People recovering from a stroke, an injury or an operation often have one weak leg and one hand free for support. A plain stick gives them too little, and it falls over when they let go. They need a quad cane: a one-handed walking aid on four feet that stands by itself. Hospitals, pharmacies and hire shops will hand the same cane to users of different heights, for either hand, so it must be adjusted on the spot without tools. It must stay quiet and firm in use. It goes indoors and out, on wet floors and in rain.

This is a cheap product in a crowded market, so cost matters a great deal. The choice of processes and suppliers is open.

"Inward" means toward the user. Distances on the floor are measured sideways from directly under the handle.

| Need | Target or limit |
|---|---|
| Volume | 100,000 a year |
| Height of the grip's top | 780 mm or lower to 980 mm or higher, in steps of at most 30 mm |
| Length on the floor, in the walking direction (stair treads) | at most 225 mm |
| Reach on the floor, inward (room for the user's foot) | at most 60 mm |
| Reach on the floor, outward (doorways, passers-by) | at most 110 mm |
| Mass | at most 1.4 kg |
| User | up to 136 kg |
| Load in daily use | 612 N down on the grip |
| Proof load, once, at any height | 1,360 N straight down on the grip; nothing breaks |
| Lean before tipping, grip loaded, at any height | at least 2° inward and 7.5° outward |
| Grip | at least 90 mm long, 30 to 40 mm across the palm |
| Spare grips | those sold for 22 mm (7/8 inch) handles must fit |
| Force to release the height setting | at most 20 N, with one thumb |
| Hands | left or right, changed without tools |

# The design

**What the loads ask**

Two loads matter: 612 N every day and 1,360 N once. Both act on a tall, slim post, so where the hand sits relative to the post decides most of the stresses. I work with 1,360 N below.

**Getting the hand over the post**

Spare grips fix the handle at 22 mm tube. The simplest handle is one bend at the top of the post. With a 44 mm bend radius, two tube diameters, and a 102 mm grip that starts 22 mm inside the bend, the middle of the hand then lies 73 mm off the post. That is 1,360 × 73 = 99 N·m all the way down. The tube also needs adjusting holes, which leave a section modulus of about 283 mm³, so the stress there is 351 MPa. Aluminium 6061-T6 yields at 240. A plain bend fails.

So I lean the neck 18° forward until it stands 46 mm ahead of the post, then bring the handle back over it. The hand is now 27 mm off: 37 N·m, and 130 MPa at the holes. Going the last 27 mm would use up 27 / tan 18° = 83 mm of straight tube, which I would rather spend on overlap.

The neck itself still sees the 73 mm lever. A 22 × 1.7 tube has a modulus of 511 mm³, so 194 MPa in bending. The curve raises that by about 17% on its inner side, and compression adds 13, which makes about 240 MPa, right at yield. That leaves no margin, so the thicker wall asked for below must relieve the neck too.

**Two tubes and a latch**

The handle tube slides outside a fixed stem, so its mouth faces down and rain runs off. Its bore is 18.6 mm, and an 18 mm stem measures 18.14 with its powder coat. The handle tube is aluminium because of mass: it weighs about 217 g, and in steel it would weigh 632 g and take the cane to about 1.68 kg. The stem is steel S355, 18 × 2.5. Aluminium would be lighter there, but it loses much of its temper at a weld, and the weld sits at the stem's root. In steel the root sees 36,720 / 417 = 88 MPa.

A twist clamp alone could hold the height, but if it is left slack the user drops. I want a positive lock, so a sprung button carries the load and a collar only removes rattle. One 7.5 mm button in shear sees 1,360 / 44 = 31 MPa, and it presses on the tube's hole with 1,360 / (7.5 × 1.7) = 107 MPa. A button on each side would halve that but needs two fingers. I buy the button riveted to its hairpin spring, ordered for 12 N. It stands 2 mm proud, and once it is pressed flush, the edge of the hole cams its dome in as the tube moves.

Ten holes at 25.4 mm give 228.6 mm of stroke. The range asked is 200, so I have about 14 mm to spare at each end. The holes go through both walls. With the handle turned half round, the button finds the opposite row, and that is how the cane changes hands.

The stem is 470 mm long and ends just below the neck's first bend at the lowest setting. At full height the tubes still overlap by 192 mm. A polyethylene plug in the stem's top and a split nylon ring at the tube's mouth act as two spaced bearings. The collar, on an M22 × 1 thread, wedges the ring onto the stem with a 15° cone. The fine thread leaves about 1.1 mm of the 1.7 mm wall.

**A lopsided base**

The inward limit of 60 mm rules out a symmetrical base: 60 mm outward as well would tip at about 3.4° at full height. So two feet stand 39 mm inward of the stem and two stand 94 mm outward. With their tips the outward feet reach 107.5 mm, which leaves 2.5 mm of the 110 for the welded base's tolerance. At 99 mm the cane would lean 0.5° less at full height before it tips. Front and back are alike, so the base works with the handle either way round.

Four separate legs would mean four pieces to align and weld. Instead each pair of feet is one 12.7 × 2 steel tube with three bends, a V in plan that touches the stem, with both ends turned down. The worst foot is an inward one below the grip's free end. It takes about 46% of the load, 630 N, on a lever of 49 mm from the plate's edge: 30.9 N·m over 157 mm³, or 197 MPa. A 1 mm wall would give 309 against a yield of 355, too close for a foot on uneven ground.

A 4 mm steel plate, 96 × 76 mm, ties the tubes together. The stem passes through it and ends between the legs, so it is welded to the plate and to both tubes. Each foot gets a natural rubber tip, 27 mm across, with a steel washer moulded in so that the tube's end cannot cut through. Its socket is 12.2 mm and stretches over the leg. Half-inch spare tips are made for 12.7 mm too; on 12 mm tube, which is about 20 g lighter, they would hold only if their sockets are under about 12 mm.

**Making 100,000 a year**

- The plate is pierced and blanked in one stroke, so its corners are round and its hole lies well inside the edge.
- Legs and stem are stock tube, sawn, then bent or drilled. The base is MIG welded in a jig and powder coated, and the fits allow for the coat.
- The handle tube is threaded, pierced and bent soft, then aged and anodised. Both bends share one radius.
- The collar is sawn from a fluted extrusion and turned, so its flutes run straight through the band.
- Plug, ring and the cover over the stem's weld are injection moulded with draft. The tips are compression moulded.
- Foam grip, end cap, washers and snap button are bought.

**Order of assembly**

Weld plate, legs and stem with the four leg ends on one plane, then coat. Push on the tips. Slide the weld cover, the collar and the ring down the stem. Squeeze the snap button and push it down the bore with a forked rod until it springs out, then press in the plug. Glue the grip to the handle and press in the end cap. Press the button, slide the handle on, let it latch and tighten the collar. Try every setting both ways round, and check that the cane does not rock.

**Check against the brief**

- Height: met, 766 to 995 mm (780 to 980 asked) in 25.4 mm steps (at most 30).
- Floor length: met, 203 of 225 mm. Inward reach: met, 52 of 60 mm. Outward reach: met, 107.5 of 110 mm.
- Mass: met, 1.27 of 1.4 kg.
- Daily load of 612 N: the neck sees about 108 MPa and doesn't yield, but life isn't shown. The holes see 612 × 27 / 283 = 58 MPa before sway and the notch at their edges. Fatigue there and at the stem's weld has to be worked out for the new post, then tested.
- Proof load: missed in part. With a hand or a guide steadying the grip, the sums hold at every setting, with the neck just at yield. With a dead weight free to sway, I estimate that only the lower four settings hold it. At full height the tube bends at its holes from about 975 N and the cane goes over at about 1,035 N. All this is to be tested. The slim outline sets this: the post must get a wider, thinner-walled stem outside the handle tube, and that tube, still 22 mm, a thicker wall, both sized as one column free at the top and within 1.4 kg. Rain then enters at the stem's mouth and holes, so its foot must stay open and its bore be protected from rust. The button's supplier must also confirm the proof load.
- Inward lean: open. A rigid cane would lean about 2.9° at full height (51 mm over 994), but the post bends under the load and uses up part of that, and of the outward figures below. A lean of 2° takes 35 of the 51 mm, so bending under 612 N may take 16. Work that out with the new post, then test it; the inward feet can still move out by about 5 mm, which leaves 2.5 mm of the 60 for the base's tolerance.
- Outward lean: missed, about 6.1° at full height. At the lowest setting a rigid cane would have 7.9°, less what the post's bending uses up. Meeting 7.5° at full height needs about 132 mm of outward reach, and the brief allows 110. No 980 mm cane reaches 7.5° within 110 mm (110 / 980 is 6.4°), so I ask the buyer: may the reach grow to 132 mm or more?
- Grip: met, 102 mm long (90 asked) and 32 to 36 mm across the palm (30 to 40); only the rounded ends are thinner. Spare 22 mm grips fit.
- Release force: 12 N as ordered, to be tested on the finished cane.
- Either hand, no tools: met.
- Stands by itself: met, its weight lies near the stem and the feet at least 39 mm to each side.
- Quiet and firm: to be tried out. The collar takes up the play at the tube's mouth, but the plug keeps 0.25 mm in the bore and must fit closer if it clicks.
- Wet floors: grip to be tested; if the tips slip, their rubber or tread must change.
- User of 136 kg: open in daily use until the life is shown; the proof load is missed in part, as above.
- Volume: the processes suit 100,000 a year; the line's rate is to be tested.
- Cost: not costed; pieces, tooling and labour have to be priced.

Two more weak spots come from my own choices. Nothing stops the handle tube at the top: past the last hole it pulls off, so the user must see the button stand out before tightening the collar. A stop must catch it just past that hole and still let it turn. The play round the coated stem, 0.23 mm a side, has no room for one, so it has to be worked out with the new post. And the stem's bore is hardly coated. Its open foot lets water out, but rust there needs a wet test.

The model that follows has neither the new post nor the stop yet. They hold up its release, as do the buyer's and the supplier's answers and the sums, prices and tests named above.

design.py (build123d, millimetres) builds the pieces and their assembly, and ends with product, the parts list, where each made piece names the folder of its shop programs. Its other words: bodies: what moves as one, the first standing still; joins: how the copies of a body hold; joints: a tree, each at 0 in the pose drawn; after: joints that move first; holds_by: the pair that keeps a setting, or hand, or load; flexible: thin and springy; stops: copies that meet at the end of a range; springs: their two ends; order: each copy with the way it comes from, and how far; show: about six seconds of the product at work; comes_out: pulls right out; carries: the load of its use; yearly: how many are made in a year; spec: the ratings, loads, sizes and flows of such a product; aside: pushed off its place meanwhile.

FILE: design.py
"""Height-adjustable offset quad cane, at its lowest setting. The handle lies along the base's long side, free end toward +x."""
from math import cos, radians, sin, sqrt, tan

from build123d import *


# Tips
TIP_D, TIP_H = 27, 29
TIP_BAND = 10.5  # height of the wide band
TIP_WAIST_D, TIP_MOUTH_D = 23, 21.5
TIP_FLARE_D, TIP_FLARE_H = 25, 3  # the waist flares out to a ledge on the band
TIP_SOCKET = 12.2  # stretched over the leg
TIP_FLOOR = 7
TREAD_RADII, TREAD_W, TREAD_DEPTH = (3, 6, 9), 1.4, 1  # ring grooves in the sole
WASHER_D, WASHER_HOLE, WASHER_T = 15, 5.3, 1  # ISO 7093 M5, moulded into the socket's floor
WASHER_IN_TIP = Pos(0, 0, -WASHER_T)
PIT_DEPTH = 1.5  # left by the post that centres the washer in the mould

# Base
PLATE_L, PLATE_W, PLATE_R = 96, 76, 14
PLATE_T = 4
PLATE_Y, PLATE_TOP = -11, 66  # its middle lies toward the long legs
LEG_D = 12.7  # 1/2 inch tube, which spare cane tips are sold for
LEG_R, FOOT_X = 31, 88
LEG_WALL = 2
LONG_SPLAY, SHORT_SPLAY = 46.5, 15.5  # degrees in plan, from the plate's long side; the long legs' tips end 2.5 inside the 110 allowed
LEG_Z = PLATE_TOP - PLATE_T - LEG_D / 2
STEM_D = 18
STEM_WALL, STEM_L = 2.5, 470  # it reaches nearly to the upper tube's bend and stiffens the tall settings
STEM_BORE = STEM_D - 2 * STEM_WALL
STEM_Z = LEG_Z - LEG_D / 2  # the stem passes through the plate and ends between the leg tubes
PLATE_HOLE = STEM_D + 0.2
COVER_D, COVER_TOP_D, COVER_H, COVER_EDGE = 29, 24.5, 11.5, 0.5
COVER_SEAT, COVER_WALL, COVER_LEAD = 2.4, 2.2, 0.5  # hollow below its seat for a fillet weld of 3; lead-in of the seat

# Upper tube
TUBE_D, TUBE_R = 22, 44
TUBE_WALL = 1.7  # the most that leaves 0.45 of play on the coated stem
TUBE_BORE = TUBE_D - 2 * TUBE_WALL
TUBE_Z = 99  # its lower end, inside the collar
HANDLE_Z, HANDLE_END = 748, 76
OFFSET, LEAN = 46, 18  # how far, and at how many degrees, the neck stands forward
HOLE_D, HOLE_PITCH, HOLES, FIRST_HOLE = 8, 25.4, 10, 33.5
HOLE_HEIGHTS = [FIRST_HOLE + k * HOLE_PITCH for k in range(HOLES)]
STROKE = (HOLES - 1) * HOLE_PITCH
THREAD_PITCH, THREAD_L = 1, 14  # M22 x 1: 11 turns engage and 3 are left for take-up

# Grip and plugs
GRIP_L, GRIP_PAST = 102, 2  # a 4 inch grip; how far it stands past the tube's end
GRIP_BORE = 21.5  # grip for 22 mm (7/8 inch) tube
GRIP_LINE = [(0, 13), (7, 17), (16, 18), (29, 16), (44, 17), (63, 18), (86, 17.5), (96, 16), (GRIP_L, 14)]  # (along, radius)
GRIP_EDGE = 3
CAP_RIM, CAP_DOME = 1.5, 3.5
GUIDE_D, GUIDE_H, GUIDE_EDGE = TUBE_BORE - 0.25, 4, 1  # runs in the upper tube
SHANK_L, PLUG_WALL = 12, 1.4  # push-in shank of cap and guide plug
FINS, FIN_PITCH, FIN_H, FIN_ROOT, FIN_TIP = 4, 2.4, 1.2, 0.8, 0.5  # its thin ring fins
FIN_OVER = 0.5  # the guide plug's fins are so much wider than the stem's bore, and fold back in it
PRESS, DRAFT = 0.09, 1  # interference of weld cover and cap, and draft of the plastic pieces

# Collar and clamp ring
COLLAR_Z, COLLAR_L, COLLAR_D = 91, 21, 26.5
NECK_D, NOSE_D = 24.5, 22  # the plain ends
BAND_FROM, BAND_TO = 2.5, 16.5  # the fluted band, from the lower end
FLUTES, FLUTE_W, FLUTE_DEPTH = 10, 1.8, 0.6
SERRATIONS, SERRATION_DEPTH = 4, 0.15  # fine grooves on each land
MOUTH_D, CORE_D = 18.8, TUBE_D - THREAD_PITCH  # the ends of the inner cone
RELIEF_D, RELIEF_Z, RELIEF_W = 22.2, 5.2, 2  # thread relief
SKIRT_D, SKIRT_L = 22.4, 2  # plain counterbore that passes over the end of the tube's thread
RING_D, RING_TIP_D, RING_H, RING_SLIT, RING_CONE = 20.5, 19.4, 6, 2, 15
RING_OPEN = 0.25  # it is moulded so much wider than it clamps, and runs free on the coated stem
RING_Z = TUBE_Z - RING_H

# Height latch: a bought tube snap button, one button on a hairpin spring
BUTTON_D, BUTTON_DOME = 7.5, 2  # pressed flush, only the dome is left in the upper tube's hole, and cams in
BUTTON_PROUD = 2
BUTTON_Z = TUBE_Z + HOLE_HEIGHTS[-1]
BUTTON_HOLE = BUTTON_D + 0.3  # in the stem
BUTTON_TRAVEL = BUTTON_PROUD + (TUBE_D - STEM_D) / 2  # sinks the nose flush with the stem, under the upper tube and the clamp ring
RIVET_D, RIVET_HEAD_D, RIVET_HEAD_H = 3, 4.4, 0.6
SPRING_W, SPRING_T, SPRING_R = 8, 0.6, 2.4  # strip, and inside radius of its bends
SPRING_PAD, SPRING_CORNER, SPRING_SPLAY = 10, 2, 4  # the flat at each end; degrees that each leg leans
# Free, the legs stand 14 wider than they sit: 9 N holds the button out and 12 N sinks it
SEAT_X = sqrt(STEM_BORE**2 - SPRING_W**2) / 2  # the strip's edges press on the stem's bore
FOLD_R = SPRING_R + SPRING_T / 2
FOLD_X = FOLD_R * cos(radians(SPRING_SPLAY))
SPRING_LEG = (SEAT_X - SPRING_T / 2 - FOLD_X) / sin(radians(SPRING_SPLAY))
BUTTON_STOP = 2 * (SEAT_X - SPRING_T) - RIVET_HEAD_H  # pushed right in, as for fitting, the rivet meets the spring's other leg
BUTTON_L = TUBE_D / 2 + BUTTON_PROUD - SEAT_X

BOTTOM = (Align.CENTER, Align.CENTER, Align.MIN)


def shaft_path():
    """Corners of the upper tube's centre line, from its lower end."""
    top = HANDLE_Z - TUBE_Z
    reach = OFFSET - TUBE_R + TUBE_R * tan(radians(90 + LEAN) / 2)
    return [(0, 0, 0), (0, 0, top - reach / tan(radians(LEAN))), (-reach, 0, top), (HANDLE_END, 0, top)]


def leg_path(splay):
    """Corners of a leg tube's centre line: a V in plan that touches the stem, with both ends turned down."""
    apex = (STEM_D + LEG_D) / 2 - LEG_R * (1 / cos(radians(splay)) - 1)
    y = apex + FOOT_X * tan(radians(splay))
    return [(-FOOT_X, y, TIP_FLOOR), (-FOOT_X, y, LEG_Z), (0, apex, LEG_Z), (FOOT_X, y, LEG_Z), (FOOT_X, y, TIP_FLOOR)]


def bent_tube(corners, d, wall, radius):
    with BuildPart() as tube:
        with BuildLine() as path:
            FilletPolyline(*corners, radius=radius)
        with BuildSketch(Plane(corners[0])):
            Circle(d / 2)
            Circle(d / 2 - wall, mode=Mode.SUBTRACT)
        sweep(path=path.wire())
    return tube.part


def make_long_leg():
    return bent_tube(leg_path(LONG_SPLAY), LEG_D, LEG_WALL, LEG_R)


def make_short_leg():
    return bent_tube(leg_path(SHORT_SPLAY), LEG_D, LEG_WALL, LEG_R)


def make_upper_tube():
    with BuildPart() as tube:
        add(bent_tube(shaft_path(), TUBE_D, TUBE_WALL, TUBE_R))
        with BuildSketch(Plane.YZ):
            with Locations(*[(0, z) for z in HOLE_HEIGHTS]):
                Circle(HOLE_D / 2)
        extrude(amount=TUBE_D, both=True, mode=Mode.SUBTRACT)  # right through: the second row serves the other hand
    return tube.part


def make_stem():
    with BuildPart() as stem:
        Cylinder(STEM_D / 2, STEM_L, align=BOTTOM)
        Hole(STEM_BORE / 2)
        with BuildSketch(Plane.YZ), Locations((0, BUTTON_Z - STEM_Z)):
            Circle(BUTTON_HOLE / 2)
        extrude(amount=STEM_D, mode=Mode.SUBTRACT)
    return stem.part


def make_plate():
    with BuildPart() as plate:
        with BuildSketch():
            with Locations((0, PLATE_Y)):
                RectangleRounded(PLATE_L, PLATE_W, PLATE_R)
            Circle(PLATE_HOLE / 2, mode=Mode.SUBTRACT)
        extrude(amount=PLATE_T)
    return plate.part


def make_weld_cover():
    seat, roof, slope = (STEM_D - PRESS) / 2, COVER_H - COVER_SEAT, (COVER_D - COVER_TOP_D) / 2 / COVER_H
    with BuildPart() as cover:
        with BuildSketch(Plane.XZ) as section:
            Polygon((COVER_D / 2 - COVER_WALL, 0), (COVER_D / 2, 0), (COVER_TOP_D / 2, COVER_H), (seat, COVER_H),
                    (seat, roof + COVER_LEAD), (seat + COVER_LEAD, roof), (COVER_D / 2 - COVER_WALL - slope * roof, roof), align=None)
            fillet(section.vertices().group_by(Axis.Y)[1].sort_by(Axis.X)[-1], COVER_WALL / 4)
            fillet(section.vertices().group_by(Axis.Y)[-1], COVER_EDGE)
        revolve(axis=Axis.Z)
    return cover.part


def make_washer():
    with BuildPart() as washer:
        Cylinder(WASHER_D / 2, WASHER_T, align=BOTTOM)
        fillet(washer.edges().filter_by(GeomType.CIRCLE).sort_by(Axis.Z)[-1], 0.2 * WASHER_T)
        Hole(WASHER_HOLE / 2)
    return washer.part


def tip_body(post):
    """The socket's floor lies at z = 0; post is the diameter of the pit in it."""
    sole, step, mouth = -TIP_FLOOR, TIP_BAND - TIP_FLOOR, TIP_H - TIP_FLOOR
    with BuildPart() as tip:
        with BuildSketch(Plane.XZ) as section:
            Polygon((0, sole), (TIP_D / 2, sole), (TIP_D / 2, step), (TIP_FLARE_D / 2, step), (TIP_WAIST_D / 2, step + TIP_FLARE_H),
                    (TIP_MOUTH_D / 2, mouth), (TIP_SOCKET / 2, mouth), (TIP_SOCKET / 2, 0),
                    (post / 2, 0), (post / 2, -PIT_DEPTH), (0, -PIT_DEPTH), align=None)
            fillet(section.vertices().group_by(Axis.Y)[0].sort_by(Axis.X)[-1], 1.5)
            fillet(section.vertices().group_by(Axis.X)[-1].sort_by(Axis.Y)[-1], 0.7)
            fillet(section.vertices().group_by(Axis.Y)[-2], 15)
            fillet(section.vertices().group_by(Axis.Y)[-1], 1)
            with Locations(*[(r, sole) for r in TREAD_RADII]):
                RectangleRounded(TREAD_W, 2 * TREAD_DEPTH, 0.5, mode=Mode.SUBTRACT)
        revolve(axis=Axis.Z)
    return tip.part


def make_tip():
    with BuildPart() as tip:
        add(tip_body(WASHER_HOLE))
        add(WASHER_IN_TIP * make_washer(), mode=Mode.SUBTRACT)
    return tip.part


def make_grip():
    """A straight foam sleeve, drawn as fitted: its neck end follows the tube into the start of the bend."""
    *_, knee, corner, tube_end = map(Vector, shaft_path())
    centre = FilletPolyline(knee - tube_end, corner - tube_end, (GRIP_PAST, 0, 0), radius=TUBE_R)
    stations = Spline(*GRIP_LINE).positions([k / 32 for k in range(33)])
    with BuildPart() as grip:
        for along, radius, _ in stations:
            u = min(1 - (GRIP_L - along) / centre.length, 1)
            with BuildSketch(Plane(centre @ u, x_dir=(0, 1, 0), z_dir=centre % u)):
                Circle(radius)
        loft()
        fillet(grip.faces().filter_by(GeomType.PLANE).edges(), GRIP_EDGE)
        with BuildSketch(Plane.YZ.offset(GRIP_PAST)):
            Circle(GRIP_BORE / 2)
        sweep(path=centre, mode=Mode.SUBTRACT)
    return grip.part


def shank(d):
    """A hollow shank below z = 0, d across its fins; it goes into a tube at any angle."""
    crest, root = d / 2, d / 2 - FIN_H
    with BuildPart() as plug:
        with BuildSketch(Plane.XZ) as section:
            Rectangle(root, SHANK_L, align=(Align.MIN, Align.MAX))
            with Locations(*[(0, -k * FIN_PITCH) for k in range(1, FINS + 1)]):
                Polygon((root, 0), (root, -FIN_ROOT), (crest, -FIN_TIP), (crest, 0), align=None)
            fillet(section.vertices().group_by(Axis.X)[1].sort_by(Axis.Y)[:-1], FIN_ROOT / 2)
        revolve(axis=Axis.Z)
        add(shank_hollow(d, 0), mode=Mode.SUBTRACT)
    return plug.part


def shank_hollow(d, top):
    with BuildPart() as hollow:
        with BuildSketch(Plane.XY.offset(-SHANK_L)):
            Circle(d / 2 - FIN_H - PLUG_WALL)
        extrude(amount=SHANK_L + top, taper=DRAFT)
    return hollow.part


def make_end_cap():
    """A bought tube plug, drawn with its fins as they sit in the tube."""
    with BuildPart() as cap:
        with BuildSketch(Plane.XZ):
            with BuildLine():
                Polyline((0, CAP_RIM + CAP_DOME), (0, 0), (TUBE_D / 2, 0), (TUBE_D / 2, CAP_RIM))
                TangentArc((0, CAP_RIM + CAP_DOME), (TUBE_D / 2, CAP_RIM), tangent=(1, 0))
            make_face()
        revolve(axis=Axis.Z)
        add(shank(TUBE_BORE + PRESS))
    return cap.part


def make_guide_plug():
    with BuildPart() as plug:
        with BuildSketch():
            Circle(GUIDE_D / 2)
        extrude(amount=GUIDE_H, taper=DRAFT)
        fillet(plug.edges().sort_by(Axis.Z)[-1], GUIDE_EDGE)
        with BuildSketch(Plane.XY.offset(GUIDE_H)):
            Circle(GUIDE_D / 2 - PLUG_WALL - GUIDE_EDGE / 4)
        extrude(amount=PLUG_WALL - GUIDE_H, taper=DRAFT, mode=Mode.SUBTRACT)
        add(shank(STEM_BORE + FIN_OVER))
        add(shank_hollow(STEM_BORE + FIN_OVER, PLUG_WALL), mode=Mode.SUBTRACT)
        shoulder, floor = plug.faces().filter_by(Plane.XY).sort_by(Axis.Z)[-3:-1]
        fillet(shoulder.inner_wires().edges() + floor.outer_wire().edges(), GUIDE_EDGE / 2)
    return plug.part


def collar_outline():
    """The extruded section: flutes with finely serrated lands between them."""
    r, pitch = COLLAR_D / 2, 360 / FLUTES
    half = FLUTE_W / 2 / radians(r)
    fine = (pitch - 2 * half) / (2 * SERRATIONS)
    sector = [(r - FLUTE_DEPTH, -half / 2), (r - FLUTE_DEPTH, half / 2)]
    sector += [(r - k % 2 * SERRATION_DEPTH, half + k * fine) for k in range(2 * SERRATIONS + 1)]
    return [(q * cos(radians(a + n * pitch)), q * sin(radians(a + n * pitch))) for n in range(FLUTES) for q, a in sector]


def cone_z(d):
    """Height in the collar at which its inner cone has the diameter d."""
    return RING_Z - COLLAR_Z + (d - RING_TIP_D) / 2 / tan(radians(RING_CONE))


# The collar's turned faces, as (diameter, height), each in the order that it is cut.
COLLAR_NOSE = [(NOSE_D, 0), (NECK_D, 1.5), (NECK_D, BAND_FROM), (NECK_D + 3, BAND_FROM + 1.5)]
COLLAR_NECK = [(NECK_D - 0.8, COLLAR_L), (NECK_D, COLLAR_L - 0.4), (NECK_D, BAND_TO), (NECK_D + 3, BAND_TO - 1.5)]
COLLAR_SKIRT = [(SKIRT_D + 0.4, COLLAR_L), (SKIRT_D, COLLAR_L - 0.2), (SKIRT_D, COLLAR_L - SKIRT_L + 0.2), (TUBE_D, COLLAR_L - SKIRT_L)]
COLLAR_CONE = [(CORE_D, cone_z(CORE_D)), (MOUTH_D, cone_z(MOUTH_D)), (MOUTH_D, 0)]


def make_collar():
    relief_top = RELIEF_Z + RELIEF_W
    thread = [(TUBE_D, relief_top), (RELIEF_D, relief_top), (RELIEF_D, RELIEF_Z), (CORE_D, RELIEF_Z)]
    with BuildPart() as collar:
        with BuildSketch():
            Polygon(*collar_outline(), align=None)
        extrude(amount=COLLAR_L)
        with BuildSketch(Plane.XZ):
            Polygon(*[(d / 2, z) for d, z in COLLAR_NOSE + COLLAR_NECK[::-1] + COLLAR_SKIRT + thread + COLLAR_CONE], align=None)
        revolve(axis=Axis.Z, mode=Mode.INTERSECT)
    return collar.part


def make_clamp_ring(wider=0):
    """Drawn clamped: the collar's cone wedges it onto the stem and against the upper tube's end."""
    shoulder_d = RING_D - 2 * RING_H * tan(radians(DRAFT / 2))
    section = [(STEM_D, 0), (RING_TIP_D, 0), (shoulder_d, cone_z(shoulder_d) - cone_z(RING_TIP_D)), (RING_D, RING_H), (STEM_D, RING_H)]
    with BuildPart() as ring:
        with BuildSketch(Plane.XZ):
            Polygon(*[((d + wider) / 2, z) for d, z in section], align=None)
        revolve(axis=Axis.Z)
        with Locations((0, STEM_D / 2)):
            Box(RING_SLIT, STEM_D / 2, RING_H, align=BOTTOM, mode=Mode.SUBTRACT)
    return ring.part


def make_button():
    """Its shoulder lies at z = 0; it comes riveted to its spring."""
    with BuildPart() as button:
        with BuildSketch(Plane.XZ) as section:
            with BuildLine():
                Polyline((0, BUTTON_L), (0, 0), (BUTTON_D / 2, 0), (BUTTON_D / 2, BUTTON_L - BUTTON_DOME))
                TangentArc((0, BUTTON_L), (BUTTON_D / 2, BUTTON_L - BUTTON_DOME), tangent=(1, 0))
            make_face()
            fillet(section.vertices().group_by(Axis.X)[-1].sort_by(Axis.Y)[-1], 1)
        revolve(axis=Axis.Z)
        with Locations((0, 0, -SPRING_T - RIVET_HEAD_H)):
            Cylinder(RIVET_D / 2, SPRING_T + RIVET_HEAD_H, align=BOTTOM)
            Cylinder(RIVET_HEAD_D / 2, RIVET_HEAD_H, align=BOTTOM)
    return button.part


def make_button_spring():
    """A hairpin that hangs fold down from its rivet hole, which lies on the x axis."""
    x, fold_z = SEAT_X - SPRING_T / 2, -SPRING_PAD / 2 - SPRING_LEG * cos(radians(SPRING_SPLAY))
    with BuildPart() as spring:
        with BuildSketch(Plane.XZ):
            with BuildLine():
                leg = FilletPolyline((x, SPRING_PAD / 2), (x, -SPRING_PAD / 2), (FOLD_X, fold_z), radius=FOLD_R)
                TangentArc(leg @ 1, (-FOLD_X, fold_z), tangent=leg % 1)
                mirror(leg, Plane.YZ)
            trace(line_width=SPRING_T)
        extrude(amount=SPRING_W / 2, both=True)
        fillet(spring.edges().filter_by(Axis.X).group_by(Axis.Z)[-1], SPRING_CORNER)
        with BuildSketch(Plane.YZ):
            Circle(RIVET_D / 2)
        extrude(amount=SEAT_X, mode=Mode.SUBTRACT)
    return spring.part


if __name__ == "__main__":
    feet = [Pos(-x, -y, z) for x, y, z in leg_path(LONG_SPLAY)[::4]] + [Pos(p) for p in leg_path(SHORT_SPLAY)[::4]]
    tip, washer = make_tip(), make_washer()
    assembly = Compound(children=[
        Pos(0, 0, PLATE_TOP - PLATE_T) * make_plate(),  # Base plate-1
        Rot(0, 0, 180) * make_long_leg(),  # Long leg-1
        Location() * make_short_leg(),  # Short leg-1
        Pos(0, 0, STEM_Z) * make_stem(),  # Stem-1
        *[foot * tip for foot in feet],  # Tip
        *[foot * WASHER_IN_TIP * washer for foot in feet],  # Tip washer
        Pos(0, 0, PLATE_TOP) * make_weld_cover(),  # Weld cover-1
        Pos(0, 0, BUTTON_Z) * make_button_spring(),  # Button spring-1
        Pos(SEAT_X, 0, BUTTON_Z) * Rot(0, 90, 0) * make_button(),  # Button-1
        Pos(0, 0, STEM_Z + STEM_L) * make_guide_plug(),  # Guide plug-1
        Pos(0, 0, COLLAR_Z) * make_collar(),  # Collar-1
        Pos(0, 0, RING_Z) * make_clamp_ring(),  # Clamp ring-1
        Pos(0, 0, TUBE_Z) * make_upper_tube(),  # Upper tube-1
        Pos(HANDLE_END, 0, HANDLE_Z) * make_grip(),  # Grip-1
        Pos(HANDLE_END, 0, HANDLE_Z) * Rot(0, 90, 0) * make_end_cap(),  # End cap-1
    ])


UP, DOWN = [0, 0, 1], [0, 0, -1]
GLOSS = "#141414 paint"
LOOSE = -360  # the collar, one turn back
LOWEST = PLATE_TOP + COVER_H - COLLAR_Z + THREAD_PITCH  # the loosened collar meets the weld cover
OFF = STEM_Z + STEM_L + GUIDE_H - COLLAR_Z + THREAD_PITCH  # the collar leaves the guide plug
SNAP_BUTTON = "tube snap button 7.5 mm, single, for 18 x 2.5 mm tube, 12 N to press"
product = {
    "name": "Height-adjustable offset quad cane",
    "yearly": 100000,

    "pieces": {
        "Base plate": {"folder": "plate", "material": "structural steel S355", "finish": GLOSS},
        "Long leg": {"folder": "long_leg", "material": "structural steel S355", "finish": GLOSS},
        "Short leg": {"folder": "short_leg", "material": "structural steel S355", "finish": GLOSS},
        "Stem": {"folder": "stem", "material": "structural steel S355", "finish": GLOSS},
        "Tip": {"folder": "tip", "material": "rubber NR", "finish": "#353535 rubber"},
        "Tip washer": {"bought": "large or penny washer ISO7093 M5, 15 x 1, zinc steel", "material": "mild steel", "finish": "zinc steel", "grams": 1.21},
        "Weld cover": {"folder": "weld_cover", "material": "PP", "finish": "black plastic"},
        "Button spring": {"bought": SNAP_BUTTON, "material": "spring steel", "finish": "zinc steel", "grams": 3, "flexible": True},
        "Button": {"bought": SNAP_BUTTON, "material": "steel", "finish": "nickel", "grams": 2.7},
        "Guide plug": {"folder": "guide_plug", "material": "HDPE", "finish": "black plastic", "flexible": True},
        "Collar": {"folder": "collar", "material": "aluminium 6063-T6", "finish": "#553a32 anodised aluminium",
                   "threads": [{"male": False, "d": TUBE_D, "pitch": THREAD_PITCH, "from": [0, 0, COLLAR_L - SKIRT_L], "to": [0, 0, RELIEF_Z + RELIEF_W]}]},
        "Clamp ring": {"folder": "clamp_ring", "material": "PA6", "finish": "black plastic", "flexible": True},
        "Upper tube": {"folder": "upper_tube", "material": "aluminium 6061-T6", "finish": "#42302e anodised aluminium",
                       "threads": [{"male": True, "d": TUBE_D, "pitch": THREAD_PITCH, "from": [0, 0, 0], "to": [0, 0, THREAD_L]}]},
        "Grip": {"bought": "contoured NBR foam cane grip, 4 inch, for 7/8 inch tube", "material": "foam", "finish": "#2a2a2a foam", "grams": 12},
        "End cap": {"bought": "tube end plug, domed, for tube dia. 22 x 1-2", "material": "polyethylene", "finish": "black plastic", "grams": 2},
    },
    "bodies": {"base": ["Base plate-1"], "handle": ["Upper tube-1", "Grip-1", "End cap-1", "Clamp ring-1"], "collar": ["Collar-1"],
               "button": ["Button-1"]},
    "joins": [
        *[["Base plate-1", tube, "weld"] for tube in ("Stem-1", "Long leg-1", "Short leg-1")],  # MIG
        *[["Stem-1", leg, "weld"] for leg in ("Long leg-1", "Short leg-1")],  # MIG
        *[[f"Tip-{k}", f"Tip washer-{k}", "overmould"] for k in range(1, 5)],
        *[[f"Tip-{k}", "Long leg-1" if k < 3 else "Short leg-1", "press"] for k in range(1, 5)],
        ["Weld cover-1", "Stem-1", "press"],  # the stem's powder coat makes it 0.23 tight; it carries nothing
        ["Guide plug-1", "Stem-1", "press"],
        ["End cap-1", "Upper tube-1", "press"],
        ["Grip-1", "Upper tube-1", "glue"],  # stretched on over wet grip adhesive
    ],

    "joints": [
        {"name": "button", "type": "slide", "on": "base", "moves": "button", "at": [STEM_D / 2, 0, BUTTON_Z], "axis": [-1, 0, 0], "range": [0, BUTTON_STOP]},
        # The button latches at each of the ten holes, from 0 to STROKE, with the handle either way round; past the last the upper tube pulls off
        {"name": "height", "type": "turn-slide", "on": "base", "moves": "handle", "at": [0, 0, TUBE_Z], "axis": UP, "range": [LOWEST, OFF],
         "comes_out": True, "after": {"collar": LOOSE, "button": BUTTON_TRAVEL}, "holds_by": ["Button-1", "Upper tube-1"]},
        {"name": "collar", "type": "screw", "on": "handle", "moves": "collar", "at": [0, 0, COLLAR_Z], "axis": UP, "pitch": THREAD_PITCH,
         "range": [-360 * (COLLAR_Z + COLLAR_L - TUBE_Z) / THREAD_PITCH, 0], "comes_out": True, "holds_by": ["Collar-1", "Clamp ring-1"]},
    ],
    "stops": [{"joint": "collar", "at": 0, "between": ["Collar-1", "Clamp ring-1"]},
              {"joint": "height.slide", "at": LOWEST, "between": ["Collar-1", "Weld cover-1"]},
              {"joint": "button", "at": BUTTON_STOP, "between": ["Button-1", "Button spring-1"]}],
    "springs": [{"copy": "Button spring-1", "from": ["base", [-SEAT_X, 0, BUTTON_Z]], "to": ["button", [SEAT_X, 0, BUTTON_Z]]}],
    "order": [
        # Each tip is moulded round its washer, not pushed over it
        *[{"group": f"foot {k}", "steps": [{"put": [f"Tip washer-{k}"]}, {"put": [f"Tip-{k}"], "from": DOWN, "travel": TIP_H}]} for k in range(1, 5)],
        {"put": ["Base plate-1"]},
        {"put": ["Stem-1"], "from": UP, "travel": 30},
        {"put": ["Long leg-1", "Short leg-1"], "from": DOWN, "travel": 30},
        *[{"put": [f"@foot {k}"], "from": DOWN, "travel": TIP_H} for k in range(1, 5)],
        *[{"put": [copy], "from": UP, "travel": STEM_L} for copy in ("Weld cover-1", "Collar-1", "Clamp ring-1")],
        # The snap button is squeezed and pushed down the stem with a forked rod until it springs into its hole
        {"put": ["Button spring-1", "Button-1"], "path": [[-BUTTON_STOP, 0, 0], [0, 0, STEM_L / 2]]},
        {"put": ["Guide plug-1"], "from": UP, "travel": 25},
        {"group": "handle", "steps": [
            {"put": ["Upper tube-1"]},
            {"put": ["Grip-1"], "from": [1, 0, 0], "travel": 110},
            {"put": ["End cap-1"], "from": [1, 0, 0], "travel": 25}]},
        # The collar waits lower down the stem and is screwed on last
        {"put": ["@handle"], "from": UP, "travel": STEM_L, "aside": {"Button-1": [-BUTTON_TRAVEL, 0, 0]}},
    ],
    "show": [
        {"move": {"collar": LOOSE}, "seconds": 1},
        {"move": {"button": BUTTON_TRAVEL}, "seconds": 0.5},
        {"move": {"height.slide": STROKE}, "seconds": 1.5},
        {"move": {"height.turn": 180}, "seconds": 1.5},
        {"move": {"button": 0}, "seconds": 0.5},
        {"move": {"collar": 0}, "seconds": 1},
    ],
    "carries": [{"on": ["Grip-1"], "newtons": 1360}],  # the proof load for a user of 136 kg, who leans on it with up to 612 N
    "spec": {"size": [203, 160, 766], "grams": 1265},
}
